Small chip, sensor and research fabs need a semi-automatic mask aligner: a machine that lines up a photomask with a resist-coated wafer and prints its pattern 1:1 with ultraviolet light. One trained operator loads wafer and mask by hand from the front, lines up marks on the wafer's front or back, and starts the exposure. It works daily in a clean room at 18 to 24 °C.

It is delivered for 100 mm wafers and 5 inch masks. Going over to 200 mm wafers may change only tooling that comes out by hand. Nothing may drive while the front is open, and opened covers must stop the UV.

We are a machine builder with milling, turning and sheet-metal shops. We make 50 a year, so there is money only for patterns and small, simple tools. Sheet blanks over 300 mm do not fit our deburring drum. This is a premium product: precision comes before price.

| Need | Target or limit |
|---|---|
| Wafers | 100 x 0.525 and 200 x 0.725 mm |
| Mask | 126.6 mm square, 2.3 mm thick |
| Alignment | at least ±8 mm both ways, ±4° |
| Gap | 0 to 500 µm, in 1 µm steps |
| Hard contact, 100 mm wafer | adjustable to 140 N, never over 180 N |
| Front marks | 40 to 180 mm apart |
| Back marks | 40 to 80 mm apart (100 mm wafer), 150 to 170 mm (200 mm wafer) |
| Dose | within 10% over 200 mm |
| Floor space, closed, without screen and controls | 1,500 x 1,300 mm |
| Height | 2,400 mm |
| Mass | 450 kg |
| Operator leaning on the keyboard's support | 150 N |
| Mains | 230 V, 16 A |
| Air, nitrogen, vacuum | 0.5, 0.2, −0.08 MPa |
| House exhaust | 43 m³/h, 76 mm tube, at most 80 °C |

# The design

**What has to stay still**

Everything serves one small distance, from mask to wafer. Either the mask or the wafer must move to line them up. A moving mask would take its vacuum hose and clamps along, and would shift in the light. I fix the mask and move the wafer.

The mask frame sits between two 20 mm aluminium walls that stand on a rigid table, and the wafer stage stands in a well in the same table. The loop is therefore short. Two dowels, 780 mm apart, set each wall. The rear one runs in a slot, so that scatter in their distance cannot jam it.

The table is 1,173 x 1,000 x 62 mm. As a solid aluminium plate it would weigh 1.173 x 1.0 x 0.062 x 2,700 = 196 kg, nearly half the allowance. I cast it in A356 with 10 mm ribs and a 14 mm skin. At 50 a year a foam pattern pays and a die does not. Four rubber isolators carry the table on a welded stand of 80 x 3 mm tube.

**Light above, microscopes between**

The lamp's arc needs 310 mm down to a first mirror. From there it is 495 mm to a second mirror and 118 mm to the top of the front lens, at 1,597 mm. Stacked straight up, the arc would stand at 2,520 mm, over the height limit. I fold the path twice: the lamp house stands on a column at the back, and two side bars carry the optics forward over the wafer. The top is then at 2,139 mm, screw heads included.

The exhaust sets the lamp's power. 43 m³/h of air takes up about 14.4 W per kelvin, so 500 W warms it by 35 K, to 59 °C from a 24 °C room. A 1,000 W lamp would give 93 °C. I take a 500 W mercury arc and even out its light with two lenslet arrays in line.

The top microscopes need the same space as the beam. I could slide the optics away, but two microscopes of about 2 kg each are easier to move. They ride on a bridge on two 20 mm shafts. Its 320 mm of travel takes the objectives from 240 mm behind the wafer's axis to 80 mm in front. Parked, they stand about 100 mm clear of a 210 mm beam. The bottom microscopes reach in through the walls on long arms and look through slots in the chuck.

**Moving the wafer**

The stack is Y, X, rotation, then lift. Y and X run on size 15 profile rails. A crossed roller ring carries the rotation, turned by a pin in a slot 155 mm from the axis; 5° takes 155 x tan 5° = 13.6 mm of slide. Each drive is a 400-step motor on a 1 mm lead screw: 2.5 µm a full step, 0.16 µm at 16 microsteps. A 200-step motor on a 2 mm lead would give 10 µm. The screws are self-locking, so the position stays when current is cut. There are no scales, since the operator closes the loop through the microscopes.

The lift is a hardened 60 mm ram in a preloaded ball bush. It travels 10 mm, and a 100 mm wafer touches the mask after about 9 mm.

**Making wafer and mask parallel**

A spherical cup centred on the wafer's face would fill the room that the bottom microscopes need. Instead, the levelling plate rests on three pins whose feet stand on an inflated silicone tube. Pressed against the mask, the pins sink until the faces agree, and then air brakes lock them.

A brake's 25 mm piston gives 491 mm² x 0.5 MPa = 245 N. With friction of 0.15 on both sides of the pin, that holds 74 N. Hard contact is nitrogen under the wafer, from a regulator that ends at 0.02 MPa: 7,854 mm² x 0.02 = 157 N. With about 20 N for chuck and plate, the rear pin, which takes 41% of a central load, sees 73 N. The tube adds about 18 N of lift, so the brakes should hold, without much to spare; the friction is assumed and has to be tested.

The mask holder must not lift either. The two rear plungers (at least 36 N each) and half the holder's 3 kg give 87 N against 78 N. Two air clamps at the front give 113 N. The lift's 200 N would put 100 N on the rear and raise it, so that force must stay under 174 N.

**Loading by hand**

The chuck comes out on a drawer with 280 mm of travel. A 200 mm wafer then lies wholly in front of the mask frame, by 26 mm, or 16 mm with the stage fully back. The lift takes the chuck out of the drawer before contact, so the drawer's play never reaches the print. The drawer front moves with the stage toward a fixed panel and could catch a finger, so it hangs on two springs and gives way by up to 25 mm.

The mask lies face up in a loose holder on a rest, on top of the cabinet's left bay. The operator turns the holder over and slides it into the frame.

A switch on the guard and one on the light shield's door drop a relay. It cuts the motors and vents the shutter's cylinder, whose spring shuts the shutter. The valves that hold wafer and mask stay live.

**How the pieces are made**

At 50 a year most structural pieces are milled from 6061 plate and anodised, with threads in their edges drilled in jigs. Most covers are 2 mm sheet, cut by laser and folded, so they need no press tools. The lamp housing is sawn from a finned extrusion. Only the rubber bumpers and the chuck's seal need rubber moulds, each small and in two parts. Large panels miss the drum and are brushed on both faces.

I buy the rails, roller ring, motors, cylinders, valves, piezo stages, cameras, optics, lamp, console arm and the electrics, apart from our own motor and valve boards.

**Order of assembly**

1. Weld the stand; fit feet, castors, isolators and table.
2. Build up Y, X, rotation, lift and levelling head in the well.
3. Fit electrics and valves, the walls, then drawer and chuck.
4. Add bottom microscopes, mask frame and bridge.
5. Set on deck, column, shield, side bars, optics and lamp house.
6. Fit the front and rear panels, guard and console, and finish wires and hoses.
7. Close the cabinet; fit control desk and holder's rest.

**Check against the brief**

- Wafers: met for 100 mm, not yet for 200 mm. The 208 mm chuck also takes 200 mm wafers once a plug is out and its edge pins are moved. The larger mask holder, and a chuck for vacuum contact at 200 mm, are still to be designed. Holder and chuck come out by hand, so nothing fixed should have to change.
- Mask: met; the nest is 127.3 mm square, and its clamp stays 0.3 mm behind the mask's face.
- Alignment: met, ±10 mm and ±5° between limit switches.
- Gap: range met, as the chuck rises about 7 mm before contact; the 1 µm step is to be tested.
- Hard contact: the nitrogen ends at 157 N. The 180 N limit is missed, because the lift can push with 200 N once the pins are locked, and only its control prevents that. A force switch must stop its motor short of 174 N, whatever the control does; where it fits, and how the lift's overrun is taken up, has to be worked out. On a 200 mm wafer the same regulator could give four times that, 628 N, which neither pins nor holder bear. The 200 mm tooling must bring a relief valve that opens at 0.005 MPa.
- Front marks: met by the microscopes, 34 to 202 mm; marks more than 108 mm apart need the larger mask holder.
- Back marks: met by the microscopes, 26 to 194 mm, but a web in the chuck hides marks between 92 and 138 mm apart, and those 150 to 170 mm apart need the larger mask holder.
- Dose: to be tested; I estimate a 5% fall to the rim.
- Floor space: met, about 1,400 x 1,171 mm with tool tray, rear fittings, cable guide and a castor turned outward.
- Height: met, 2,139 mm.
- Mass: to be weighed; I expect about 400 kg.
- Leaning on the keyboard: missed. The 8 mm steel hanger holds: 150 N x 315 mm on its slotted 28 mm section gives 158 MPa, against 355. But screen, tray and hanger weigh about 11 kg, and with the 150 N the bought arm carries some 26 kg against its rated 15. It needs a stronger arm.
- Mains: met; 1,500 W takes 6.5 A, and the machine's 13 A breaker leaves another 6.5 A for its two outlets.
- Air, nitrogen, vacuum: met; brakes and clamps need 0.5 MPa, the seal 0.1 MPa, and the vacuum holds the 0.8 N mask with 88 N.
- Exhaust: met by calculation, 59 °C.
- Clean room: not shown; particles at the wafer and drift from 18 to 24 °C are to be measured.
- Interlocks: partly missed. Guard and shield door cut the motors and shut the shutter, and the lamp's hatch and lid cut the lamp. But the mask holder's air clamps, the levelling pins' brakes and their air tube stay live, the drawer's switch goes only to a motor board, and the screwed covers over the optics have no switches. The valves of clamps, brakes and tube must be latching ones that draw their current through the guard's relay, so that none can switch while the front is open, yet holder and pins stay held. The drawer and these covers need safety switches in the relay's loop.
- Tools: met by the table's pattern and the rubber moulds, not yet by the lamp house. Its two hollow profiles also need extrusion dies, which are not costed and may break the limit. They must give way to milled plates screwed together, which cost more milling and need light-tight joints.

There are some weak spots. The lamp's lower lead and a cooling pipe cross the beam, and the dose test must show that the lenslet arrays even out their shadows. One regulator hose bends tighter than is usual and must be rerouted. The drawer's rails have a screw in only every third hole, which suits its light load.

I do not accept the castors. On an uneven floor two may carry nearly half the weight each, about 1,900 N, which is over their 150 kg rating, so the machine may be rolled only on a flat floor until it has stronger ones. At the allowed 450 kg each needs a rating of at least 225 kg; such castors may be taller.

**What comes next**

The model that follows does not have these changes yet. All five hold up its release.

1. Wire clamps, brakes, air tube, drawer and covers into the relay, the first three with latching valves.
2. Limit the lift's force.
3. Choose the castors and the console's arm.
4. Redraw the lamp house before any die is ordered.
5. Reroute the tight regulator hose.

design.py (build123d, millimetres) builds the pieces and their assembly, and ends with product, the parts list, where each made piece names the folder of its shop programs. Its other words: bodies: what moves as one, the first standing still; joins: how the copies of a body hold; joints: a tree, each at 0 in the pose drawn; flexible: thin and springy; stops: copies that meet at the end of a range; loops: pins that close a linkage; couples: gears, screws, belts and cables; followers: pushed along until they touch; springs: their two ends; order: each copy with the way it comes from, and how far; show: about six seconds of the product at work; along: threaded on before the wire is fixed; bends: pressed aside as the other moves; yearly: how many are made in a year; spec: the ratings, loads, sizes and flows of such a product; drives: what moves each axis; tools: tool points with their payload; harnesses: wires and cables with their ends, holds and runs, cut to length. Part 1 of 11:

FILE: design.py
"""Semi-automatic mask aligner for 200 mm wafers.

x = 0 on the wafer axis, y = 0 at the cabinet's front, z = 0 on the floor. A piece that stands once is dimensioned from
these three planes and built about the origin of its Span; a piece that repeats is dimensioned from its own origin.
"""
import math
from collections import defaultdict
from contextlib import contextmanager
from copy import copy
from functools import cache

from build123d import *


UP, DOWN, LEFT, RIGHT, FRONT, BACK = (0, 0, 1), (0, 0, -1), (-1, 0, 0), (1, 0, 0), (0, -1, 0), (0, 1, 0)
ORIGIN, SIDES, HANDS, CUT = (0, 0, 0), (-1, 1), ("left", "right"), Mode.SUBTRACT
HALF_TURN = Rot(0, 0, 180)
PITCH = {3: 0.5, 4: 0.7, 5: 0.8, 6: 1, 8: 1.25, 12: 1.75}
CLEARANCE = {3: 3.4, 4: 4.5, 5: 5.5, 6: 6.6, 8: 9, 12: 13.5}
CAP_HEAD = {3: (5.5, 3, 2.5), 4: (7, 4, 3), 5: (8.5, 5, 4), 6: (10, 6, 5), 8: (13, 8, 6), 12: (18, 12, 10)}  # across, high, key
BUTTON_HEAD = {3: (5.7, 1.65, 2), 4: (7.6, 2.2, 2.5), 5: (9.5, 2.75, 3), 6: (10.5, 3.3, 4)}
FLAT_HEAD = {3: (6.72, 1.86, 2)}
SCREW_STANDARDS = {"Cap": "ISO4762", "Button": "ISO7380", "Flat": "ISO10642"}
SCREW_LENGTHS = (6, 8, 10, 12, 16, 20, 25, 30, 35, 40, 45, 50, 55, 60, 65, 70)


class Span:
    """The room that a piece takes: (from, to) along each axis, or one number for that much to both sides."""

    def __init__(self, x, y, z):
        self.x, self.y, self.z = (tuple(sorted(a)) if isinstance(a, tuple) else (-a, a) for a in (x, y, z))
        (self.x0, self.x1), (self.y0, self.y1), (self.z0, self.z1) = self.x, self.y, self.z
        self.xm, self.ym, self.zm = (sum(a) / 2 for a in (self.x, self.y, self.z))
        self.size = self.dx, self.dy, self.dz = tuple(b - a for a, b in (self.x, self.y, self.z))
        self.origin = (self.xm, self.ym, self.z0)


class Screws:
    """A pattern of screws. The points lie on the tapped face, way points to the heads, grip is what they clamp, sink the counterbore."""

    def __init__(self, d, points, way, grip, sink=0, bite=None, head="Cap", length=None):
        self.d, self.grip, self.sink, self.head = d, grip, sink, head
        self.length = length or next(n for n in SCREW_LENGTHS if n >= grip + (bite or 1.4 * d))
        self.seats = [facing(point, way) for point in points]

    def on(self, *places):
        """The same pattern at each of these places."""
        moved = copy(self)
        moved.seats = [place * seat for place in places for seat in self.seats]
        return moved


def buttons(points, way, grip=2, d=4, bite=None):
    return Screws(d, points, way, grip, bite=bite, head="Button")


def facing(point, way, across=None):
    """A place whose z axis points that way."""
    return Plane(point, x_dir=across or (BACK if abs(Vector(way).normalized().X) > 0.999 else Vector(way).cross(Vector(RIGHT)).cross(Vector(way))), z_dir=way).location


def grid(xs, ys, zs):
    many = lambda a: a if isinstance(a, (tuple, list, range)) else (a,)
    return [(x, y, z) for x in many(xs) for y in many(ys) for z in many(zs)]


def pair(half, middle=0):
    return (middle - half, middle + half)


def row(count, pitch, middle=0):
    return [middle + (k - (count - 1) / 2) * pitch for k in range(count)]


def circle_of(count, d, z, start=0):
    angles = [math.radians(start + k * 360 / count) for k in range(count)]
    return [(d / 2 * math.cos(a), d / 2 * math.sin(a), z) for a in angles]


def at(span):
    return Pos(span.origin)


def point_of(place, point=ORIGIN):
    return [round(v, 4) for v in (place * Pos(point)).position]


def way_of(place, way=UP):
    return [round(v, 6) for v in (place * Pos(way)).position - place.position]


# ---------------------------------------------------------------- Sizes: stand and table
SHEET = 2
TABLE = Span((-623, 550), (-40, 960), (668, 730))
TABLE_SKIN, TABLE_RIM, TABLE_RIB, TABLE_EDGE, CAST_FILLET, RIB_FILLET = 14, 14, 10, 12, 5, 6
TABLE_CHAMFER = 1.5  # breaks the edges of both sides and the back
TABLE_RIB_X, TABLE_RIB_Y, TABLE_BEAM = (-400, 0), (240, 480, 700), (208, 232)  # the beams lie under the side walls
TABLE_BOSS_D, TABLE_BOSS = 85, 20  # over each isolator; the hole in it takes an eye bolt for lifting
WELL, WELL_CORNER = Span(200, (15, 470), (700, TABLE.z1)), 12  # the stage stands in it
TUBE, TUBE_WALL, TUBE_CORNER, VENT = 80, 3, 6, 5
LEG_X, LEG_Y, LEG_Z = (TABLE.x0 + TUBE / 2, TABLE.x1 - TUBE / 2), (TABLE.y0 + TUBE / 2, TABLE.y1 - TUBE / 2), (128, 650)
LEG_CAP, PAD = 4, 12
SIDE_RAIL, CROSS_RAIL = TABLE.dy - 2 * TUBE, TABLE.dx - 2 * TUBE
TOP_RAIL_Z, SHELF_Z = LEG_Z[1] - TUBE / 2, LEG_Z[0] + TUBE
CONSOLE_LEG = Span(pair(TUBE / 2, LEG_X[1]), pair(TUBE / 2, LEG_Y[0]), LEG_Z)
LOW_RAIL = Span(CONSOLE_LEG.x, pair(SIDE_RAIL / 2, TABLE.ym), (LEG_Z[0], SHELF_Z))
FOOT_D, FOOT_H, FOOT_STUD, FOOT_THREAD, FOOT_NUT = 80, 28, 100, 12, 10.8
CASTOR_PAD, CASTOR_SEAT, CASTOR_H, CASTOR_WHEEL, CASTOR_TRAIL = Span(TUBE / 2, 55, (0, PAD)), (46, 3), 108, 80, 36
CASTORS = [Pos(p) for p in grid(LEG_X, pair(310, TABLE.ym), LEG_Z[0] - PAD)]
CASTOR_STEM = Screws(FOOT_THREAD, [ORIGIN], DOWN, 0, length=10)
ISOLATOR_D, ISOLATOR_H, ISOLATOR_STUD, ISOLATOR_PAD = 75, 50, 37, 10
ISOLATOR_X, ISOLATOR_Y = pair(445, TABLE.xm), pair(340, TABLE.ym)
FRONT_RAIL = Span(pair(CROSS_RAIL / 2, TABLE.xm), pair(TUBE / 2, ISOLATOR_Y[0]), pair(TUBE / 2, TOP_RAIL_Z))
TABLE_SCREWS = Screws(12, grid(ISOLATOR_X, ISOLATOR_Y, TABLE.z1 - TABLE_BOSS), UP, TABLE_BOSS, bite=10)
SHELF = Span(TABLE.x, (192, 370), (165, SHELF_Z + SHEET))
SHELF_BAR = Span(pair(CROSS_RAIL / 2, TABLE.xm), (SHELF.y0 + SHEET, SHELF.y0 + SHEET + 30), (SHELF_Z - 30, SHELF_Z))
CABLE_TRAY = Span(pair(444, TABLE.xm), (ISOLATOR_Y[0] - TUBE / 2 - SHEET, 230), (503, 600))
CABLE_HOLE, CABLE_HOLE_AT = 50, (385, 200, TABLE.z1)
SLOT, SLOT_PITCH = (27, 5), (34, 11.5)
SHELF_SCREWS = buttons(grid(LEG_X, (206, 362), SHELF_Z), UP, d=5)
SHELF_BAR_WALL = 4
SHELF_FRONT_SCREWS = buttons(grid(row(4, 320, TABLE.xm), SHELF_BAR.y0, SHELF_BAR.zm + 2), FRONT, d=5)
CABLE_TRAY_SCREWS = buttons(grid(row(3, 400, TABLE.xm), CABLE_TRAY.y0 + SHEET, CABLE_TRAY.z1 - 9), FRONT, d=5)
TOOL_TRAY, TOOL_TRAY_LOW = Span((290, 508), (-186, TABLE.y0), (580, 638)), 608
TOOL_TRAY_SCREWS = buttons([(480, TABLE.y0, 600), (496, TABLE.y0, 620)], FRONT)
STAND_EARTH_SCREW = buttons([(535, TABLE.y0, 190)], FRONT, 0, 6, bite=12)
LUG = 1  # a ring terminal under a screw's head
TABLE_EARTH_SCREWS, RAIL_EARTH_SCREW = buttons([(-120, 615, TABLE.z1), (385, 270, TABLE.z1)], UP, LUG, 5), buttons([(440, FRONT_RAIL.y1, 590)], BACK, LUG, 5)
PANEL_EARTH_SCREWS = buttons([(-582, 870, TABLE.z1), (485, 825, TABLE.z1)], UP, LUG, 5)  # for the media and service panels' straps

# ---------------------------------------------------------------- Sizes: guides, feed drives and cylinders
RAIL_W, RAIL_H, RAIL_PITCH, RAIL_SINK, GUIDE_H = 15, 10, 40, 4.5, 16  # miniature profile rail 15
CARRIAGE = Span(29.4, 16, (4, GUIDE_H))
PLATE = 12
TIER = GUIDE_H + PLATE
CARRIAGE_HOLES = grid(pair(12.5), pair(12.5), GUIDE_H)
CARRIAGE_SCREWS = Screws(3, CARRIAGE_HOLES, UP, 8.5, sink=3.5, bite=3.5)
MOTOR_SIDE, MOTOR_PILOT, MOTOR_HOLES, LEAD_SCREW = 42.3, 22, grid(pair(15.5), pair(15.5), 0), 8  # NEMA 17
MOTOR_LENGTH, BRIDGE_MOTOR_LENGTH, STAGE_LEAD, FINE_LEAD, FAST_LEAD = 40, 48, 1, 2, 8
NUT_FLANGE, NUT_BARREL, NUT_LENGTH, NUT_SEAT, NUT_T = 22, 10.2, 15, 10, 3.5
NUT_SPRING, NUT_HALF = 5, 5  # on the stage a spring presses a second half nut against the other flank
FEED_H, FEED_ASIDE = 22, 25  # the screw's axis above the fixed plate, and beside the moving one
MOTOR_BRACKET, BRACKET_T = Span((0, 30), FEED_H, (0, 2 * FEED_H)), 8
NUT_BLOCK, NUT_BOSS = Span(NUT_SEAT, (-12, 42), (8.5, 34)), 12  # it passes 0.5 over the limit switches
ALONG_FEED = facing((0, 0, FEED_H), RIGHT)
MOTOR_SCREWS = Screws(3, MOTOR_HOLES, UP, BRACKET_T, sink=8, bite=4)
BRACKET_SCREWS = Screws(4, grid(23, pair(7.5), 0), UP, BRACKET_T)
NUT_SCREWS = Screws(3, circle_of(2, 16, NUT_SEAT, 45), UP, NUT_T)
NUT_BLOCK_SCREWS = Screws(4, grid(pair(5), FEED_ASIDE + 9, TIER), UP, NUT_BLOCK.z1 - TIER)
CYLINDER_SIDE, CYLINDER_DEAD, CYLINDER_ROD, CYLINDER_NOSE, SHORT_STROKE = 27.5, 35, 6, 4.5, 5  # compact cylinder 12
CYLINDER_HOLES = [(-8, -8, 0), (8, 8, 0)]
CYLINDER_SCREWS = Screws(3, CYLINDER_HOLES, DOWN, CYLINDER_DEAD + SHORT_STROKE)
SHOE, DOWEL, DOWEL_SEAT, STOP_DEPTH, SET_SCREW = 4, 6, 5.98, 8, 10
SENSOR, SENSOR_PEG, SENSOR_PEG_AT = Span(4, (-19, 4), (0, 8)), 2.5, Pos(0, -4, 0)  # inductive switch; it senses above its origin
SENSOR_SCREW = Screws(3, [(0, -12, 0)], UP, 4, sink=4, bite=4)
OVERTRAVEL = 1.5  # from a limit switch to the hard stop behind it
G_EIGHTH = (9.73, 0.907)  # G1/8 port
SMALL_PORT, LARGE_PORT = (5, PITCH[5], 3.5), (*G_EIGHTH, 6)  # a fitting's thread, pitch and length
SMALL_ELBOW, REDUCING_ELBOW, LARGE_ELBOW = (4, 9, 8.5, 15.5), (4, 13, 12, 20), (6, 13, 12, 20)  # tube, body, height of the tube, reach
SMALL_FITTING, BRANCH_FITTING, BRANCH_PITCH = 15, 26, 10
DRAWER_RING, O_RING_SEAT = (10, 1.5), 1.2
BOARD_T, BOARD_CORNER, BOARD_HOLE, STANDOFF_H, STANDOFF_STUD = 1.6, 3, 3.2, 8, 6
BOARD_SCREW, STANDOFF_THREAD = buttons([ORIGIN], UP, BOARD_T, 3), Screws(3, [(0, 0, -STANDOFF_H)], UP, 0, bite=STANDOFF_STUD)
TIE_MOUNT, TIE_HOLE, TIE_BRIDGE = Span(9.5, 9.5, (0, 4.6)), 4.5, 10  # a cable tie goes through a mount, through two holes that far apart, or round a post
TIE_POST_FLATS, TIE_POST_H, TIE_POST_STUD = 8, 50, Screws(5, [ORIGIN], UP, 0)
LEAD_HOLE, BUNDLE_HOLE, PLUG_HOLE = 11, 15, 20


def stop_pins(guide, reach):
    """Two pins beside a rail, which stop a carriage that has run past its limit switch, that far from the middle."""
    return [guide * Pos(side * (reach + OVERTRAVEL + CARRIAGE.x1 + DOWEL / 2), side * 12, -STOP_DEPTH) for side in SIDES]


def cylinder_ports(stroke):
    return [facing(p, BACK) for p in grid(0, CYLINDER_SIDE / 2, (-6, 6 - CYLINDER_DEAD - stroke))]


class Feed:
    """A lead screw motor on its bracket, with the nut that far along it, pushing a plate on its left (1) or right (-1). The nut block meets a limit switch at each end."""

    def __init__(self, place, reach, hand, travel=0, socket_turn=0, limit_turn=0):
        self.bracket, self.motor = place, place * ALONG_FEED * Rot(0, 0, socket_turn)
        self.nut = place * ALONG_FEED * Pos(0, 0, reach) * Rot(0, 0, 45 - 45 * hand)
        self.block = place * Pos(reach, 0, 0) * Rot(0, 0, 90 - 90 * hand)
        self.limits = [self.block * Pos(x, NUT_BOSS / 2, 0) * Rot(0, 0, limit_turn) for x in pair(travel + NUT_BLOCK.x1)]


# ---------------------------------------------------------------- Sizes: alignment stage
WAFER_Y, WAFER_D = 160, 200
SMALL_WAFER, SMALL_WAFER_T, WAFER_FLAT = 100, 0.525, 32.5  # wafer 100, which the holder's 5 inch mask serves
FLAT_Y = math.sqrt(SMALL_WAFER ** 2 - WAFER_FLAT ** 2) / 2
AXIS = Pos(0, WAFER_Y, 0)
XY_TRAVEL, THETA_TRAVEL, Z_TRAVEL, WEDGE_TILT, PIN_TRAVEL, DRAWER_TRAVEL = 10, 5, 10, 0.2, 1, 280
STAGE_SCREW, STAGE_REACH, Z_SCREW = 100, 63, 60
Y_RAIL, X_RAIL, THETA_RAIL, DRAWER_RAIL = 280, 240, 120, 400
Y_PLATE = Span(140, (30, 450), (WELL.z0 + GUIDE_H, WELL.z0 + TIER))
X_PLATE = Span(130, (40, 400), (Y_PLATE.z1 + GUIDE_H, Y_PLATE.z1 + TIER))
Y_WINDOW = Span(70, (100, 260), Y_PLATE.z)
Y_RAIL_X, X_RAIL_Y, Y_STANCE, X_STANCE, ALONG_Y = pair(110), (70, 290), 90, 75, Rot(0, 0, 90)
Y_RAILS = [Pos(x, 200, WELL.z0) * ALONG_Y for x in Y_RAIL_X]
Y_CARRIAGES = [rail * Pos(s, 0, 0) for rail in Y_RAILS for s in pair(Y_STANCE)]
X_RAILS = [Pos(0, y, Y_PLATE.z1) for y in X_RAIL_Y]
X_CARRIAGES = [rail * Pos(s, 0, 0) for rail in X_RAILS for s in pair(X_STANCE)]
THETA_ARM = 155
THETA_GUIDE = Pos(0, WAFER_Y + THETA_ARM, X_PLATE.z1)
THETA_SLIDE = round(THETA_ARM * math.tan(math.radians(THETA_TRAVEL)), 1)
Y_STOPS, X_STOPS, THETA_STOPS = stop_pins(Y_RAILS[0], Y_STANCE + XY_TRAVEL), stop_pins(X_RAILS[0], X_STANCE + XY_TRAVEL), stop_pins(THETA_GUIDE, THETA_SLIDE)
THETA_SLIDER = Span(20, (-18, 37), (GUIDE_H, TIER))
Y_FEED = Feed(Pos(Y_PLATE.x1 + FEED_ASIDE, 400, WELL.z0) * Rot(0, 0, -90), STAGE_REACH, -1, XY_TRAVEL)
X_FEED = Feed(Pos(17, X_PLATE.y1 + FEED_ASIDE, Y_PLATE.z1), STAGE_REACH, -1, XY_TRAVEL)
THETA_FEED = Feed(THETA_GUIDE * Pos(-STAGE_REACH, THETA_SLIDER.y1 + FEED_ASIDE, 0), STAGE_REACH, -1, THETA_SLIDE, limit_turn=180)
X_POST, Y_POST = Pos(112, 365, X_PLATE.z1), Pos(130, 440, Y_PLATE.z1)
RING_BORE, RING_RACE, RING_D, RING_H = 90, 150, 210, 25  # bolted crossed roller bearing
RING = AXIS * Pos(0, 0, X_PLATE.z1)
RING_INNER_HOLES = circle_of(6, 112, RING_H)
RING_OUTER_SCREWS = Screws(8, circle_of(6, 187, 0), UP, 16.4, sink=8.6, bite=8)
RING_INNER_SCREWS = Screws(8, RING_INNER_HOLES, UP, 7, sink=9, length=RING_OUTER_SCREWS.length)
THETA_BOSS = 4
THETA_PLATE = Span(166, (38, 265), (X_PLATE.z1 + RING_H + THETA_BOSS, X_PLATE.z1 + RING_H + THETA_BOSS + PLATE))
THETA_OUTLINE = [(THETA_PLATE.x1, THETA_PLATE.y0, 5), (THETA_PLATE.x1, 100, 10), (75, 215, 20), (20, THETA_PLATE.y1, 20), (20, WAFER_Y + THETA_ARM + 15, 5)]  # its right half
THETA_SLOT = Span(DOWEL / 2 + 0.02, pair(7, WAFER_Y + THETA_ARM), THETA_PLATE.z)
PLUNGER_D, PLUNGER_LENGTH, PLUNGER_BALL, PLUNGER_OUT = 8, 16, 4.5, 0.75  # pressed in by half its stroke, it keeps the pin on one flank of the slot
PLUNGER = facing((DOWEL / 2 + PLUNGER_OUT, THETA_SLOT.ym, THETA_PLATE.zm), LEFT)
Z_MOTOR = RING * Pos(0, 0, RING_H)
SLEEVE, SLEEVE_D, SLEEVE_H, SLEEVE_FLANGE, SLEEVE_FOOT = AXIS * Pos(0, 0, THETA_PLATE.z1), 100, 74, 128, 8
CAGE_D, CAGE_H, RAM_D, RAM_Z, KEY_Y, KEY_BORE = 72, 60, 60, (808, 873), -42, (DOWEL + 0.05, 27)
RAM_PRELOAD = 0.005  # the ram is ground that much over the bush's balls
KEY_PLUNGER = facing((DOWEL / 2 + PLUNGER_OUT, KEY_Y, SLEEVE_H - 8), LEFT)  # it keeps the key on one flank with 0.9 N m, twice what the lift's motor gives
KEY_NOTCH = Span((13, 40), (-60, -35), (SLEEVE_H - 14, SLEEVE_H))
SLEEVE_SCREWS = Screws(5, circle_of(3, 112, 0, 90), UP, SLEEVE_FOOT)
RAM, NUT_IN_RAM = AXIS * Pos(0, 0, RAM_Z[0]), facing((0, 0, NUT_SEAT), DOWN)
HEAD, HEAD_D, HEAD_H, HEAD_BORE = AXIS * Pos(0, 0, RAM_Z[1]), 206, 18, 16
TUBE_COVER_BORE, TUBE_COVER_T = 134, 3  # a ring under the pin guides shuts the air tube in its groove
HEAD_SCREWS = Screws(5, circle_of(4, 40, 0, 45), UP, 9, sink=6)
PIN_R, PIN_D, AIR_TUBE, AIR_WALL, AIR_GROOVE = 88, 10, (9, 6), 1, 11  # the feet press the 8 mm tube to that width and height
PIN_FOOT_D, PIN_FOOT, PIN_RELIEF, PIN_RISE = 22, (AIR_TUBE[1] - AIR_GROOVE, 1), 3, 0.6  # the air tube lifts each foot with 18 N at 0.21 MPa; it stops under the guide
AIR_STEM, AIR_STEM_D, AIR_STEM_LENGTH = Rot(0, 0, 135) * Pos(PIN_R, 0, 0), 4, 26
PIN_TURNS = [Rot(0, 0, a) * Pos(PIN_R, 0, HEAD_H) for a in (90, 225, 315)]  # the front ones clear the bottom microscopes with all axes at their ends
PINS = [HEAD * turn for turn in PIN_TURNS]
PIN_GUIDE, PIN_BALL, BRAKE_GAP = Span((-20, 14), 18, (0, 39)), 46, 0.5
PIN_GUIDE_CHAMFER, PIN_NECK = 4, (5, PIN_BALL - 2)
PIN_GUIDE_SCREWS = Screws(4, grid(-14.5, pair(8.5), -TUBE_COVER_T), UP, 24, sink=18)
BRAKE = facing((PIN_GUIDE.x1, 0, 20), LEFT)
BRAKE_BORE, BRAKE_BODY, BRAKE_ROD, BRAKE_NOSE = 25, Span(19.75, 19.75, (-44, 0)), 10, 6  # 245 N each; with the air tube the three pins bear 200 N on the chuck at a friction of 0.15
BRAKE_SHOE, BRAKE_THREAD, BRAKE_HOLES = 2.5, 6, [(-13, -13, 0), (13, 13, 0)]
BRAKE_PORTS = [facing(p, BACK) for p in grid(0, BRAKE_BODY.y1, (-6, BRAKE_BODY.z0 + 6))]
LOCK_TONGUE, LOCK_BEVEL, LOCK_PLAY = Span(8, (0, 36), (0, 3)), (3.5, 2), (0.8, 0.2)  # on the rear brake; it rises into a slot of the drawer before the chuck is lifted
LOCK = PINS[0] * BRAKE * HALF_TURN * Pos(0, 0, BRAKE_BODY.z0) * Rot(0, 180, 0)
BRAKE_SCREWS, LOCK_SCREWS = (Screws(4, BRAKE_HOLES, DOWN, BRAKE_BODY.dz + t) for t in (0, LOCK_TONGUE.dz))
LEVELLING_Z, LEVELLING_D, LEVELLING_T = 939, 206, 8
LEVELLING_BALLS = [turn * Pos(0, 0, PIN_BALL + RAM_Z[1] - LEVELLING_Z) for turn in PIN_TURNS]
LEAF, LEAF_PRELOAD = Span((-5, 27), 7, (-0.8, 0)), 0.4  # a forked leaf draws each pin's head into its seat with 35 N, and takes nothing from the air tube's lift
LEAVES = [Pos(0, 0, -HEAD_H) * turn * Rot(0, 0, a) for turn, a in zip(PIN_TURNS, (90, 90, -90))]
LEAF_SCREW = buttons([(22, 0, 0)], DOWN, LEAF.dz, 3)
PIN_CHIN = LEVELLING_Z - LEAF_PRELOAD - PINS[0].position.Z
VIEW_SLOTS = [Span((8 * side, 94 * side), 10, 20) for side in SIDES]
VEE_DEPTH, VEE_LENGTH = LEVELLING_BALLS[0].position.Z + (PIN_D - 0.04) / math.sqrt(2), 4  # the plate lies on a cone, a vee that points to it, and a flat
CONE, VEE = (facing((ball.position.X, ball.position.Y, 0), UP, LEVELLING_BALLS[0].position - LEVELLING_BALLS[1].position) for ball in LEVELLING_BALLS[:2])
SEAT_GROOVE = (160, 8)  # middle and width; its vacuum holds the chuck on the plate with 280 N
SENSOR_POST = Span(24, (THETA_PLATE.y0, 48), (THETA_PLATE.z1, 942))
SENSOR_POST_SCREWS = Screws(4, grid(pair(15), SENSOR_POST.ym, SENSOR_POST.z0), DOWN, 7.5, sink=4.5)
Z_LIMITS = [facing((0, SENSOR_POST.y1, z), BACK, DOWN) for z in (RAM_Z[1], RAM_Z[1] + HEAD_H + Z_TRAVEL)]
DRAWER_MAGNET, DRAWER_SENSOR = (facing((x, SENSOR_POST.y0, 931), FRONT) for x in pair(12))
POT_MAGNET, POT_MAGNET_STUD = (16, SENSOR.dz), Screws(4, [ORIGIN], UP, 0)

# ---------------------------------------------------------------- Sizes: drawer, chuck, mask frame and holder
DRAWER = Span(THETA_PLATE.x1, (-27, 392), (948, 958))
DRAWER_FRONT = Span(186, (DRAWER.y0 - 10, DRAWER.y0), (883, 967.5))  # the mask passes over it
DRAWER_BAR = Span(120, (DRAWER.y0, DRAWER.y0 + PLATE), (922, DRAWER.z0))
POST_X, POST_Y = pair(148), 65
POST, POST_FLANGE, POST_WEB = Span(18, 25, (0, DRAWER.z0 - GUIDE_H - THETA_PLATE.z1)), 8.5, 12
POST_LUG = Span((-28, -17), POST.y, (POST.z1 - POST_FLANGE, POST.z1 + 14))  # beside the carriage; it takes the drawer's buffers
POSTS = [Pos(x, POST_Y, THETA_PLATE.z1) * turn for x, turn in zip(POST_X, (HALF_TURN, Location()))]
POST_SCREWS = Screws(4, grid(pair(12.5), pair(19), 0), UP, POST_FLANGE)
HANGING = facing(ORIGIN, DOWN, BACK)
CARRIAGE_ON_POST = Pos(0, 0, POST.z1 + GUIDE_H) * HANGING
DRAWER_RAILS = [Pos(x, DRAWER.y1 - DRAWER_RAIL / 2, DRAWER.z0) * HANGING for x in POST_X]
DRAWER_RAIL_EVERY = 3  # the light drawer takes a screw in every third hole
DRAWER_BUFFER, DRAWER_BUFFER_STUD = (14, 9), Screws(5, [ORIGIN], UP, 0)  # two at each end stop the drawer from 0.4 m/s in 3 mm
HOME_BUFFERS, OUT_BUFFERS = ([facing(p, DOWN) for p in grid(pair(124.5), y, DRAWER.z0)] for y in pair((DRAWER_TRAVEL + POST.dy + DRAWER_BUFFER[0]) / 2, POST_Y + DRAWER_TRAVEL / 2))
DRAWER_FORK = Span(112, (324, DRAWER.y1 + 30), DRAWER.z)
LOCK_SLOT = Span(LOCK_TONGUE.x1 + 3, (LOCK.position.Y - LOCK_PLAY[0], LOCK.position.Y + LOCK_TONGUE.dz + LOCK_PLAY[1]), DRAWER.z)
DRAWER_BAR_SCREWS = Screws(4, grid(row(4, 66), DRAWER_BAR.ym, DRAWER.z0), UP, 5.5, sink=4.5)
# The front rides with the stage toward the fixed panel, so only two springs hold it to the drawer: it tips or slides away from a finger at 15 to 65 N
FRONT_SPRING = {"wire": 1.2, "outer": 12, "active_coils": 20, "free_length": 95, "fitted_length": 58}
FRONT_YIELD, FRONT_BOLT_D, FRONT_BOLT_GUIDE, FRONT_BOLT_HEAD, FRONT_BOLT_LAND = 25, 6, 9, (13, 8), 1.2
FRONT_BOLT_STOP, FRONT_BOLT_SEAT = DRAWER_BAR.dy + FRONT_YIELD, DRAWER_BAR.dy + FRONT_SPRING["fitted_length"]
FRONT_BOLTS = Screws(4, grid(pair(48), DRAWER.y0, 940), BACK, 0, length=5.5)
STRIKER, STRIKER_T = Span(SENSOR_POST.x, (0, SENSOR_POST.y0 - SENSOR.dz - 0.5), (922, DRAWER.z0)), 3  # the magnet holds it, the switch sees it
STRIKER_SCREWS = buttons(grid(pair(15), 8, DRAWER.z0), DOWN, STRIKER_T)
HOSE_ARM = Span((120, 132), (DRAWER.y1 - 70, DRAWER.y1 + DRAWER_TRAVEL), (DRAWER.z1, DRAWER.z1 + 3))  # it keeps the drawer's hose behind the stage
HOSE_ARM_SCREWS = buttons(grid(HOSE_ARM.xm, pair(15, HOSE_ARM.y0 + 25), DRAWER.z1), UP, HOSE_ARM.dz, 3)
HANDLE_SPAN, HANDLE_D, HANDLE_OUT, HANDLE_BEND = 140, 12, 36, 18
HANDLE_SEAT = (17, 1.5)
HANDLE_SCREWS, DRAWER_HANDLE_SCREWS = (buttons(grid(pair(HANDLE_SPAN / 2), 0, 0), DOWN, t, 5) for t in (SHEET, DRAWER_FRONT.dy - HANDLE_SEAT[1]))
DRAWER_HANDLE = facing((0, DRAWER_FRONT.y0 + HANDLE_SEAT[1], 954), FRONT)
CHUCK_Z, CHUCK_SPIGOT, CHUCK_RIM, CHUCK_TOP = 949, (211, 4), (242, 9), (208, 12)  # diameter and height of each step; wafer chuck 200
CHUCK = AXIS * Pos(0, 0, CHUCK_Z)
INNER_GROOVES, OUTER_GROOVES = (36, 60, 84), (130, 184)
CHUCK_PIN, CHUCK_PIN_TAIL = 16, (5.5, 7)  # near the mask only the thin tails are in the drawer, with more play than its lock has
CHUCK_PINS = [Pos(x, 0, CHUCK_RIM[1] - CHUCK_PIN) for x in pair(115)]
SEAL_D, SEAL_GROOVE = (109.2, 120.8), (109, 121)  # the inflatable seal for 100 mm wafers; vacuum contact at 200 mm takes a chuck of that size
SEAL_WALL, SEAL_ROOF, SEAL_H, VACUUM_GROOVE, VACUUM_HOLE = 0.8, 0.6, 2.8, (2, 0.5), 2  # its roof lies 0.2 under the chuck's face until nitrogen at 0.1 MPa lifts it to the mask
WAFER_PORT, CONTACT_PORT, SEAT_PORT, TRANSPORT_PORT = (Rot(0, 0, angle) * Pos(r, 0, 0) for angle, r in ((60, 60), (125, 48), (130, SEAT_GROOVE[0] / 2), (13, 113.5)))
SEAL_PORT = Rot(0, 0, 43) * Pos(sum(SEAL_GROOVE) / 4, 0, 0)
PLATE_PORTS = [WAFER_PORT, CONTACT_PORT, SEAT_PORT, SEAL_PORT]
CHUCK_VALVE, TRANSPORT_FEED = (Pos(x, 0, 0) * Pos(TRANSPORT_PORT.position) for x in pair(2))  # the chuck's valve and the drawer's port lie inside one O-ring
CHUCK_VALVE_H = 4.8
INNER_FEED, OUTER_FEED = (Pos(WAFER_PORT.position.normalized() * d / 2) for d in (INNER_GROOVES[1], OUTER_GROOVES[0]))
ZONE_PLUG = OUTER_FEED * facing((0, 0, 0.5), DOWN)  # it shuts off the outer grooves, and is taken out for 200 mm wafers
TRANSPORT_Y, TRANSPORT_Z, TRANSPORT_DRILLING = TRANSPORT_PORT.position.Y, 6.5, 2.5
TRANSPORT_HOLE, TRANSPORT_PLUG = Pos(math.sqrt((INNER_GROOVES[2] / 2) ** 2 - TRANSPORT_Y ** 2), TRANSPORT_Y, 0), facing((117.5, TRANSPORT_Y, TRANSPORT_Z), RIGHT)
TRANSPORT_END = TRANSPORT_HOLE.position.X - 3
CHUCK_SLOTS = [Span((side * near, side * far), VIEW_SLOTS[1].y, VIEW_SLOTS[1].z) for side in SIDES for near, far in ((VIEW_SLOTS[1].x0, 46), (69, VIEW_SLOTS[1].x1))]
CHUCK_WINDOW, WINDOW_PLAY, WINDOW_CORNER = Span(VIEW_SLOTS[1].dx / 2 + 2.5, VIEW_SLOTS[1].y1 + 2.5, (0, 3)), 0.2, 8  # glass shuts the slots from below
# Three pins place the wafer. Their heads sit on the lapped face, and stand over the middle of either wafer's edge but under its top; a finger pushes them into the holes of the other size
EDGE_PIN, EDGE_PIN_STEM, EDGE_PIN_SEAT = (3, 0.45), (2.12, 5), 2.1
SMALL_WAFER_PINS = [Pos(x, FLAT_Y + EDGE_PIN[0] / 2, 0) for x in pair(12)] + [Rot(0, 0, 205) * Pos((SMALL_WAFER + EDGE_PIN[0]) / 2, 0, 0)]
LARGE_WAFER_PINS = [Pos(0, WAFER_D / 2 + 1.1, 0)] + [Rot(0, 0, a) * Pos((WAFER_D + EDGE_PIN[0]) / 2, 0, 0) for a in (150, 205)]  # the first stands in the notch
TWEEZER_RELIEFS = [Span(6, (-d / 2 - 10, 4.5 - d / 2), (CHUCK_TOP[1] - 0.8, CHUCK_TOP[1])) for d in (SMALL_WAFER, WAFER_D)]
CHUCK_LIFT = Z_TRAVEL - (CHUCK_Z - LEVELLING_Z - LEVELLING_T)
WALL = Span((210, 230), (6, 950), (TABLE.z1, 1239))
WALLS = {-1: Span((-WALL.x1, -WALL.x0), WALL.y, WALL.z), 1: WALL}
WALL_WINDOWS = [Span(WALL.x1, pair(32, WAFER_Y), (892, 948)), Span(WALL.x1, (320, 890), (775, 950)), Span(WALL.x1, (650, 890), (1000, 1190))]
WALL_ENTRY_Y, WALL_ENTRY_Z = (70, 570, 615), 1222  # holes under the deck for the door switches', the left microscope's and the bridge's cables
WALL_DOWEL_Y, WALL_DOWEL_HOLE, WALL_DOWEL_SLOT = (80, 860), DOWEL + 0.02, DOWEL + 0.05  # the front dowel places a wall; the rear one, in a slot, only lines it up
WALL_DOWELS = grid(pair(WALL.xm), WALL_DOWEL_Y, TABLE.z1 - STOP_DEPTH)
WALL_SLOT_D, WALL_SLOT_DEPTH = 40, 13.5  # the slot has a round floor, like a Woodruff keyseat
WALL_SLOTS = {side: (wall.xm, WALL_DOWEL_Y[1], wall.z0 + WALL_SLOT_DEPTH - WALL_SLOT_D / 2) for side, wall in WALLS.items()}
WALL_SCREWS = Screws(8, grid(pair(WALL.xm), (40, 280, 640, 900), TABLE.z1), DOWN, 23, sink=40)
MASK_FRAME = Span(WALL.x0, (WALL.y0, 335), (968, 999))
MASK_WINDOW, HOLDER_LEDGE = 224, 978
MASK_FRAME_SCREWS = {side: Screws(6, grid(side * WALL.x0, (40, 170, 300), MASK_FRAME.zm), (side, 0, 0), WALL.dx) for side in SIDES}
HOLDER, HOLDER_LAND, HOLDER_FLANGE = Span(134, 153, (0, 16.5)), 117, 8.5
HOLDER_STOPS = grid(pair(125), WAFER_Y + HOLDER.y1 + DOWEL / 2, MASK_FRAME.z1 - 30)
HOLDER_SLOT = Span(HOLDER.x1 + 1, MASK_FRAME.y, (HOLDER_LEDGE, HOLDER_LEDGE + HOLDER_FLANGE + 0.5))
HOLDER_CLAMPS = [facing((side * 126, 26, MASK_FRAME.z1), DOWN, (0, side, 0)) for side in SIDES]
HOLDER_PLUNGERS, PLUNGER_STROKE = [facing((clamp.position.X, 297, HOLDER_SLOT.z1 + 0.5), DOWN) for clamp in HOLDER_CLAMPS], 1.5
MASK, NEST, NEST_DEPTH, HOLDER_OPENING = 126.6, 127.3, 1, 108  # mask nest 126.6
MASK_GROOVE, HOLDER_DRILLING, HOLDER_PASSAGE = (HOLDER_OPENING + 9, 3, 2), 3.3, 2.8  # middle, width, depth
REST = Span((-602, -310), (18, 375), (1268, 1280))
REST_BAR = Span(REST.x, (15, 30), (REST.z1, 1292))
REST_PAD, REST_CHANNEL = Span((-518, -358), (70, 340), (REST.z1, 1288)), (24, 5)
REST_STRIP = Span((REST.x0, -545), (38, 52), (REST.z1, 1288))
REST_POST_D, REST_POST_H = 22, 24
HOLDER_PLACE = Pos(-438, 205, REST.z1 + REST_POST_H)
HOLDER_RECESSES = [(-108, -16, HOLDER.z1), (108, -16, HOLDER.z1), (0, 125, HOLDER.z1)]
HOLDER_PIN_HOLE, HOLDER_PIN_HOLES = (2.5, 3), [(x, y, HOLDER.z1) for x, y in ((-70, 80), (-79, 5), (51, 84), (-39, -111), (39, -111))]  # for the stops of other masks
HOLDER_RECESS, FINGER_GRIP = (16, 3), Span(96, (-141, -129), (HOLDER.z1 - 3, HOLDER.z1))
MASK_BAR, BAR_PLAY = Span(44, 8, (0, 2)), 1  # bar and clamp lie as deep as the nest, so they and their screws stay 0.3 behind the mask's face
# The clamp's back edge is a spring arm. Its nose presses masks of 126.2 to 127.0 to the nest's back with 7 to 22 N, and 10 N on the tab at its free end draw it clear
CLAMP_ARM, CLAMP_SLIT, CLAMP_NOSE, CLAMP_PRELOAD = Span((-30, 26), (MASK_BAR.y1 - 1.6, MASK_BAR.y1), MASK_BAR.z), 4, 8, 0.8
CLAMP_TAB, CLAMP_EYE = Span((CLAMP_ARM.x1 - 8, CLAMP_ARM.x1), (CLAMP_ARM.y0, 12.4), MASK_BAR.z), 2
MASK_CLAMP, MASK_STOP = (Pos(0, y, HOLDER.z1 - NEST_DEPTH) for y in (-76, 88))
CLAMP_TIP, CLAMP_BEVEL = NEST / 2 - MASK + CLAMP_PRELOAD - MASK_CLAMP.position.Y, (1.3, 1)
MASK_BAR_SCREWS = Screws(3, grid(pair(36), 0, 0), UP, MASK_BAR.dz, bite=4, head="Flat")
HOLDER_FITTING, STAGE_PORT, STAGE_PORT_FEED = 18, 24, facing((-4, 0, -9), LEFT)
HOLDER_PORT, HOLDER_PLUG = facing((100, HOLDER.y0, 11.5), FRONT), facing((HOLDER_LAND, 0, 11.5), RIGHT)
STAGE_PANEL = Span(227, (0, WALL.y0), (TABLE.z1 + 1, MASK_FRAME.z0))
STAGE_PANEL_SCREWS = buttons(grid(pair(WALL.xm), WALL.y0, (855, 932)), FRONT, STAGE_PANEL.dy)
STAGE_PORTS = [facing(p, FRONT) for p in grid(pair(166), 1, (839, 800))]
STAGE_OPENING, STAGE_RECESS = Span(195, STAGE_PANEL.y, (920, STAGE_PANEL.z1 + 10)), Span(208, (0, 1), (762, STAGE_PANEL.z1 + 10))
THROTTLE_HOLE, THROTTLE_HOLES = 6, grid(pair(166), 0, 866)
HOSE_CLIPS = [facing(p, FRONT) for p in grid(pair(197), 1, 811)]
HOSE_CLIP_SCREW = buttons([ORIGIN], UP, d=3, bite=4)

# ---------------------------------------------------------------- Sizes: microscopes
SCOPE_TRAVEL, SCOPE_SCREW, SCOPE_REACH, PIEZO_TRAVEL, TOP_FOCUS, BOTTOM_FOCUS = 42, 150, 88, 10, 5, 2
SLIDE = Span(20, (-45, 65), (GUIDE_H, TIER))
SLIDE_POSTS = [facing((x, 43, SLIDE.z0), DOWN, BACK) for x in pair(14)]
PIEZO_BASE, PIEZO_TABLE = Span(20, 42, (TIER, 40)), Span(20, 20, (40, 48))
PIEZO_SCREWS = Screws(3, grid(pair(12), pair(37), TIER), UP, 7, sink=5)
PIEZO_HOLES = grid(pair(8), pair(16), PIEZO_TABLE.z1)
BOTTOM_RAIL, BOTTOM_X, BOTTOM_Z, BOTTOM_REACH = 160, 311.5, 849, 256.5
BOTTOM_SLIDES = [AXIS * turn * Pos(BOTTOM_X, 0, BOTTOM_Z) for turn in (HALF_TURN, Location())]
SCOPE_SHELF = Span((WALL.x1 - BOTTOM_X, 100), (-35, 115), (-15, 0))
SCOPE_SHELF_SCREWS = Screws(6, grid(SCOPE_SHELF.x0, (-20, 20, 95), SCOPE_SHELF.zm), LEFT, WALL.dx)
ARM_HEAD, ARM_SIDE, ARM_AXIS, LIGHT_BORE = Span(20, 20, (PIEZO_TABLE.z1, 80)), 18, 64, 12
ARM = Span((-BOTTOM_REACH - 11, ARM_HEAD.x0), ARM_SIDE / 2, (ARM_AXIS - ARM_SIDE / 2, ARM_HEAD.z1))
ARM_SCREWS = Screws(3, PIEZO_HOLES, UP, 26, sink=6, bite=4)
BOTTOM_OBJECTIVE = Pos(-BOTTOM_REACH, 0, ARM.z1)
BOTTOM_CAMERA = facing((ARM_HEAD.x1, 0, ARM_AXIS), RIGHT)
BOTTOM_CAMERAS = [facing(point_of(slide * BOTTOM_CAMERA), way_of(slide, RIGHT), FRONT) for slide in BOTTOM_SLIDES]
C_MOUNT, RMS_THREAD, FOCUSER_THREAD, NOSEPIECE_THREAD, CAMERA = 25.4, 20.32, 14, 12, Span(14.5, 14.5, (0, 50))
C_PITCH, FINE_PITCH = 0.794, 0.75
BRIDGE_TRAVEL, BRIDGE_SCREW, TOP_RAIL = 320, 410, 320
SHAFT_D, SHAFT_X, SHAFT_Y, SHAFT_Z, SHAFT_SEAT = 20, 180, (88, 602), 1060, 12
SPRING_WIRE, SPRING_D, SPRING_COILS, SPRING_FREE, SPRING_FITTED = 2.5, 27, 5, 46, 38  # it takes the bridge's overrun: 37 N as fitted, 93 N after 12 mm
BUFFER_D, BUFFER_H, BUFFER_FLOOR = 34, 17.5, 4
CIRCLIP_T, CIRCLIP_GROOVE, CIRCLIP_AT = 1.2, (19, 1.3), SHAFT_SEAT + SPRING_FITTED + BUFFER_FLOOR  # DIN 471
SHAFT_BLOCK = Span((-18, WALL.x0 - SHAFT_X), 20, (-8, SHAFT_SEAT))
SHAFT_BLOCKS = [facing((side * SHAFT_X, y, SHAFT_Z), way, (side, 0, 0)) for side in SIDES for y, way in zip(SHAFT_Y, (BACK, FRONT))]
SHAFT_BLOCK_SCREWS = Screws(6, grid(SHAFT_BLOCK.x1, pair(12), SHAFT_BLOCK.zm), RIGHT, WALL.dx)
SHAFT_SET_SCREW = facing((-SHAFT_D / 2, 0, SHAFT_SEAT / 2), LEFT)
BUSH, BUSH_AXIS = Span(27, 48, (-41, 0)), 21
BUSH_HOLES = grid(pair(20), pair(35), 0)
BRIDGE_FOOT = Span(208, (476, 572), (SHAFT_Z + BUSH_AXIS, SHAFT_Z + BUSH_AXIS + PLATE))
BRIDGE_BEAM = Span(WALL.x0 - SENSOR.dz - 1, (BRIDGE_FOOT.y0, 491), (BRIDGE_FOOT.z1, 1235))
BRIDGE_WINDOW, BRIDGE_ENTRIES, LEAD_NOTCH = Span(152, BRIDGE_BEAM.y, (1148, 1184)), grid(pair(164), BRIDGE_BEAM.y0, 1176), 8
BRIDGE_TAIL = Span(90, (BRIDGE_FOOT.y1, 660), BRIDGE_FOOT.z)  # it carries the board and the cables' ties
BRIDGE_LIMITS = [facing((WALL.x0, y, 1112), LEFT, way) for y, way in ((BRIDGE_BEAM.y0 - BRIDGE_TRAVEL, UP), (BRIDGE_BEAM.y1, DOWN))]
BUSHES = [Pos(x, BRIDGE_FOOT.ym, BRIDGE_FOOT.z0) for x in pair(SHAFT_X)]
BUSH_SCREWS = Screws(6, BUSH_HOLES, UP, 5.5, sink=6.5)
BEAM_SCREWS = Screws(6, grid(row(3, 120), BRIDGE_BEAM.ym, BRIDGE_BEAM.z0), DOWN, 5.5, sink=6.5)
BRIDGE_MOTOR_Y, BRIDGE_MOTOR_Z = 540, 1150

BRIDGE_FEED = Feed(facing((WALL.x0, BRIDGE_MOTOR_Y, BRIDGE_MOTOR_Z), LEFT, FRONT), BRIDGE_MOTOR_Y - BRIDGE_BEAM.y0 - NUT_SEAT, 1, socket_turn=-90)
BRIDGE_LIMIT_ENTRIES = [limit * Pos(0, SENSOR.y0 - reach, 0) for limit, reach in zip(BRIDGE_LIMITS, (12, 30))]
SUPPORT_BUSH = (12, 12)  # sintered bush at the screw's far end
SUPPORT = Span((WALL.x0 - FEED_H - 12, WALL.x0), (BRIDGE_MOTOR_Y - BRIDGE_SCREW, BRIDGE_MOTOR_Y - BRIDGE_SCREW + SUPPORT_BUSH[1]), pair(18, BRIDGE_MOTOR_Z))
SUPPORT_SEAT = BRIDGE_FEED.motor * Pos(0, 0, BRIDGE_SCREW - SUPPORT.dy)
SUPPORT_SCREWS = Screws(4, grid(WALL.x0, SUPPORT.ym, pair(12, SUPPORT.zm)), RIGHT, WALL.dx)
TOP_GUIDE, TOP_X = facing((0, BRIDGE_BEAM.y0, 1122), FRONT), 77
TOP_SLIDES = [TOP_GUIDE * Pos(x, 0, 0) for x in pair(TOP_X)]
TOP_STOPS = [pin for slide in TOP_SLIDES for pin in stop_pins(slide, SCOPE_TRAVEL)]
SLIDES = BOTTOM_SLIDES + TOP_SLIDES
SCOPE_FEEDS = [Feed(slide * Pos(hand * SCOPE_REACH, SLIDE.y1 + FEED_ASIDE, 0) * Rot(0, 0, 90 + 90 * hand), SCOPE_REACH, hand, SCOPE_TRAVEL, turn)
               for slide, hand, turn in zip(SLIDES, (1, 1, -1, 1), (0, 0, 90, -90))]
SCOPE_BODY, SCOPE_DROP, NOSEPIECE_R, NOSEPIECE_D, NOSEPIECE_H, OBJECTIVE = Span((-34, 20), 28, (0, 76)), 28, 18, 66, 14, (26, 70)
BODY_ON_SLIDE = facing((0, -SCOPE_DROP, PIEZO_TABLE.z1 + SCOPE_BODY.y1), BACK)
SCOPE_BODIES = [slide * BODY_ON_SLIDE * turn for slide, turn in zip(TOP_SLIDES, (HALF_TURN, Location()))]
SCOPE_BODY_SCREWS = Screws(3, PIEZO_HOLES, UP, SCOPE_BODY.dy, bite=4)
OBJECTIVE_SEATS = circle_of(3, 2 * NOSEPIECE_R, -NOSEPIECE_H, 180)
TOP_CAMERA, SCOPE_BORE = Pos(-NOSEPIECE_R, 0, SCOPE_BODY.z1), 14

# ---------------------------------------------------------------- Sizes: deck, column and hood
DECK = Span(WALL.x1, (0, WALL.y1), (WALL.z1, WALL.z1 + PLATE))
DECK_WINDOW = Span(118, pair(115, WAFER_Y), DECK.z)
DECK_SCREWS = Screws(6, grid(pair(WALL.xm), row(4, 286, WALL.ym), WALL.z1), UP, 5.5, sink=6.5)
ROOF = DECK.z1 + SHEET
COLUMN_WEB = Span(163, (624, 639), (DECK.z1, 1606))
COLUMN_WALL = Span((151, COLUMN_WEB.x1), (COLUMN_WEB.y1, WALL.y1), COLUMN_WEB.z)
LAMP_DECK = Span(COLUMN_WEB.x1, (COLUMN_WEB.y0, WALL.y1), (COLUMN_WEB.z1, COLUMN_WEB.z1 + PLATE))
COLUMN_ENTRY, COLUMN_ENTRIES = 24, [(-126, 915), (-60, 830)]
COLUMN_FOOT_HOLES, COLUMN_TOP_HOLES = (grid(pair(COLUMN_WALL.xm), ys, 0) + grid(pair(60), COLUMN_WEB.ym, 0) for ys in (row(3, 100, COLUMN_WALL.ym), pair(100, COLUMN_WALL.ym)))
COLUMN_FOOT_SCREWS = Screws(5, COLUMN_FOOT_HOLES, DOWN, 6.5, sink=5.5).on(Pos(0, 0, DECK.z1))
COLUMN_TOP_SCREWS = Screws(5, COLUMN_TOP_HOLES, UP, 6, sink=6).on(Pos(0, 0, LAMP_DECK.z0))
COLUMN_SIDE = Span((COLUMN_WEB.x1, COLUMN_WEB.x1 + SHEET), (COLUMN_WEB.y0, WALL.y1 + SHEET), (ROOF + 1, LAMP_DECK.z1))
COLUMN_SIDE_SCREWS = [Screws(6, grid(x, pair(130, COLUMN_SIDE.ym) + pair(54, COLUMN_SIDE.ym), LAMP_DECK.zm), way, SHEET) for x, way in zip(LAMP_DECK.x, (LEFT, RIGHT))]
SIDE_BAR = Span((125, 165), (66, COLUMN_WEB.y0), (1546, 1622))
BAR_CAP = Span(SIDE_BAR.x, (62, SIDE_BAR.y0), SIDE_BAR.z)
BAR_BOLTS = Screws(8, grid(pair(140), COLUMN_WEB.y0, (1560, 1592)), BACK, COLUMN_WEB.dy, bite=16)
BAR_CAP_SCREWS = buttons([(side * x, SIDE_BAR.y0, z) for side in SIDES for x, z in zip(pair(11, SIDE_BAR.xm), pair(-27, SIDE_BAR.zm))], FRONT, BAR_CAP.dy)
COLUMN_FRONT = Span(COLUMN_SIDE.x1, (COLUMN_WEB.y0 - SHEET, COLUMN_WEB.y0), (COLUMN_SIDE.z0, SIDE_BAR.z0 - 1))
COLUMN_FRONT_SCREWS = buttons(grid(pair(75), COLUMN_WEB.y0, (1344, 1437)), FRONT, d=6)
COLUMN_BACK = Span(COLUMN_WEB.x1 - 1, (WALL.y1, WALL.y1 + SHEET), (COLUMN_SIDE.z0, LAMP_DECK.z1 - 2))
COLUMN_BACK_SCREWS = buttons(grid(pair(COLUMN_WALL.xm), WALL.y1, (1290, 1570)), BACK)
COLUMN_VENT, COLUMN_VENTS = 7, grid(row(20, 13), WALL.y1, row(13, 13, 1490))
BED = Span(SIDE_BAR.x0, (32, 585), (1582, 1597))
BED_ENTRY, WEB_ENTRY = (-100, 500, BED.z0), (-100, COLUMN_WEB.y0, BED.z0 - 9)  # the shutter's lines
BED_POST = Pos(BED_ENTRY) * Pos(0, -13, BED.dz)
BED_SCREWS = {side: Screws(4, grid(side * BED.x1, row(4, 137, 336), BED.zm), (side, 0, 0), 18, sink=22) for side in SIDES}
HOOD = Span(BED.x1, (BED.y0, 297), (BED.z1, 1865))
HOOD_LINE = [(HOOD.y0 + 1, HOOD.z0), (HOOD.y0 + 1, 1650), (235, HOOD.z1 - 1), (HOOD.y1, HOOD.z1 - 1)]
HOOD_CHEEK = Span((117, HOOD.x1), HOOD.y, HOOD.z)
HOOD_BAR = Span(110, (HOOD.y0 + SHEET, 46), (BED.z1, 1614))
HOOD_FLANGE, HOOD_TONGUE, HOOD_CHAMFER = Span(HOOD.x1, (HOOD.y1, 333), HOOD.z), 14, 1.5
OPTICS_COVER = Span(HOOD.x1, (HOOD_FLANGE.y1 + 0.5, BED.y1), HOOD.z)
OPTICS_WALL = Span(HOOD.x1 - SHEET, (575, BED.y1), (BED.z1, HOOD.z1 - SHEET))
HOOD_FOOT_SCREWS = Screws(4, grid(pair(120.5), (70, 240), BED.z1) + grid(pair(60), (HOOD_BAR.ym, HOOD_FLANGE.ym, OPTICS_WALL.ym), BED.z1), DOWN, 10, sink=5)
HOOD_FRONT_SCREWS = buttons(grid(pair(81), HOOD_BAR.y0, 1606), FRONT)
HOOD_TOP_SCREWS = buttons(grid(pair(HOOD_CHEEK.xm), 287, OPTICS_WALL.z1), UP, d=3, bite=4)
OPTICS_COVER_SCREWS = buttons(grid(pair(115), pair(OPTICS_WALL.ym - OPTICS_COVER.ym, OPTICS_COVER.ym), OPTICS_WALL.z1), UP, d=3, bite=4)
ACCESS_BOX = Span((-109, -6), (240, 395), (HOOD.z1, 1949))
ACCESS_BOX_SCREWS = Screws(4, grid(pair(42, ACCESS_BOX.xm), HOOD_FLANGE.ym, ACCESS_BOX.z0), UP, 6, sink=ACCESS_BOX.dz - 6)

# ---------------------------------------------------------------- Sizes: light path
BEAM_Z, LAMP_Y = 1715, 655
GLASS_ROOM, MIRROR_ROOM, CLIP, CLIP_PRELOAD = 1.2, 0.2, Span(6, (-5, 12), (0, 0.3)), 0.2  # the glass stands that far over its seat
CLIP_SCREW = buttons([ORIGIN], UP, CLIP.dz, 3)
# Two integrators in line. The relay lenses (f 84) lay the first one's beamlets over each other on the second one's 16 mm aperture. That stands at the front focus of the
# aspheric front lens (f 427), which with the weak Fourier lens (f -1000) lays its beamlets over each other on the mask: even to 3% over 200 mm, and upright to 0.6 degrees.
FRONT_LENS_D, FRONT_LENS_EDGE, FRONT_LENS_SAG, FRONT_LENS_CONIC, APERTURE = 220, 4, 28, -0.6, 212
RELAY_SAG, FOURIER_RADIUS = 7, 475
FRONT_LENS = AXIS * Pos(0, 0, BED.z1)
LENS_CLIPS = [FRONT_LENS * Rot(0, 0, a) * Pos(0, -FRONT_LENS_D / 2 - 8, 0) for a in range(45, 360, 90)]
TURNING = facing((0, WAFER_Y, BEAM_Z), (0, 1, -1), LEFT)
TURNING_MIRROR, MIRROR_PLATE = Span(105, (-118, 132), (-6, 0)), Span(HOOD_CHEEK.x0, (-135, 180), (-16, 0))
MIRROR_CUSHION, MIRROR_WINDOW = Span(TURNING_MIRROR.x, TURNING_MIRROR.y, (TURNING_MIRROR.z0 - 1, TURNING_MIRROR.z0)), Span(90, pair(110, TURNING_MIRROR.ym), MIRROR_PLATE.z)
MIRROR_CLIPS = [Pos(x, y, 0) * turn * Pos(0, -8, 0) for x in pair(70) for y, turn in zip(TURNING_MIRROR.y, (Location(), HALF_TURN))]
MIRROR_PLATE_SCREWS = {side: Screws(3, grid(-side * MIRROR_PLATE.x1, (-125, 157, 173), -10), (-side, 0, 0), 5, sink=3) for side in SIDES}
OPTIC_D, OPTIC_T, OPTIC_THREAD, OPTIC_SEAT, LENS_RING, LENS_CUSHION = 50, 5, 52, 2, 4, (46, 1.5)
OPTICS = [facing((0, y, BEAM_Z), FRONT) for y in (540, 510, 465, 440, 410, 385)]
OPTIC_KINDS = ("First integrator", "Relay lens", "Relay lens", "Second integrator", "Fourier lens", "Filter")
LENS_HOLDER = Span(36, (BED.z1 - BEAM_Z, 36), (0, PLATE))
LENS_HOLDER_SCREWS = Screws(4, grid(pair(24), LENS_HOLDER.y0, LENS_HOLDER.zm), FRONT, 10, sink=5)
UV_OFFSET = 25  # in a corner of the square beam, outside the round field
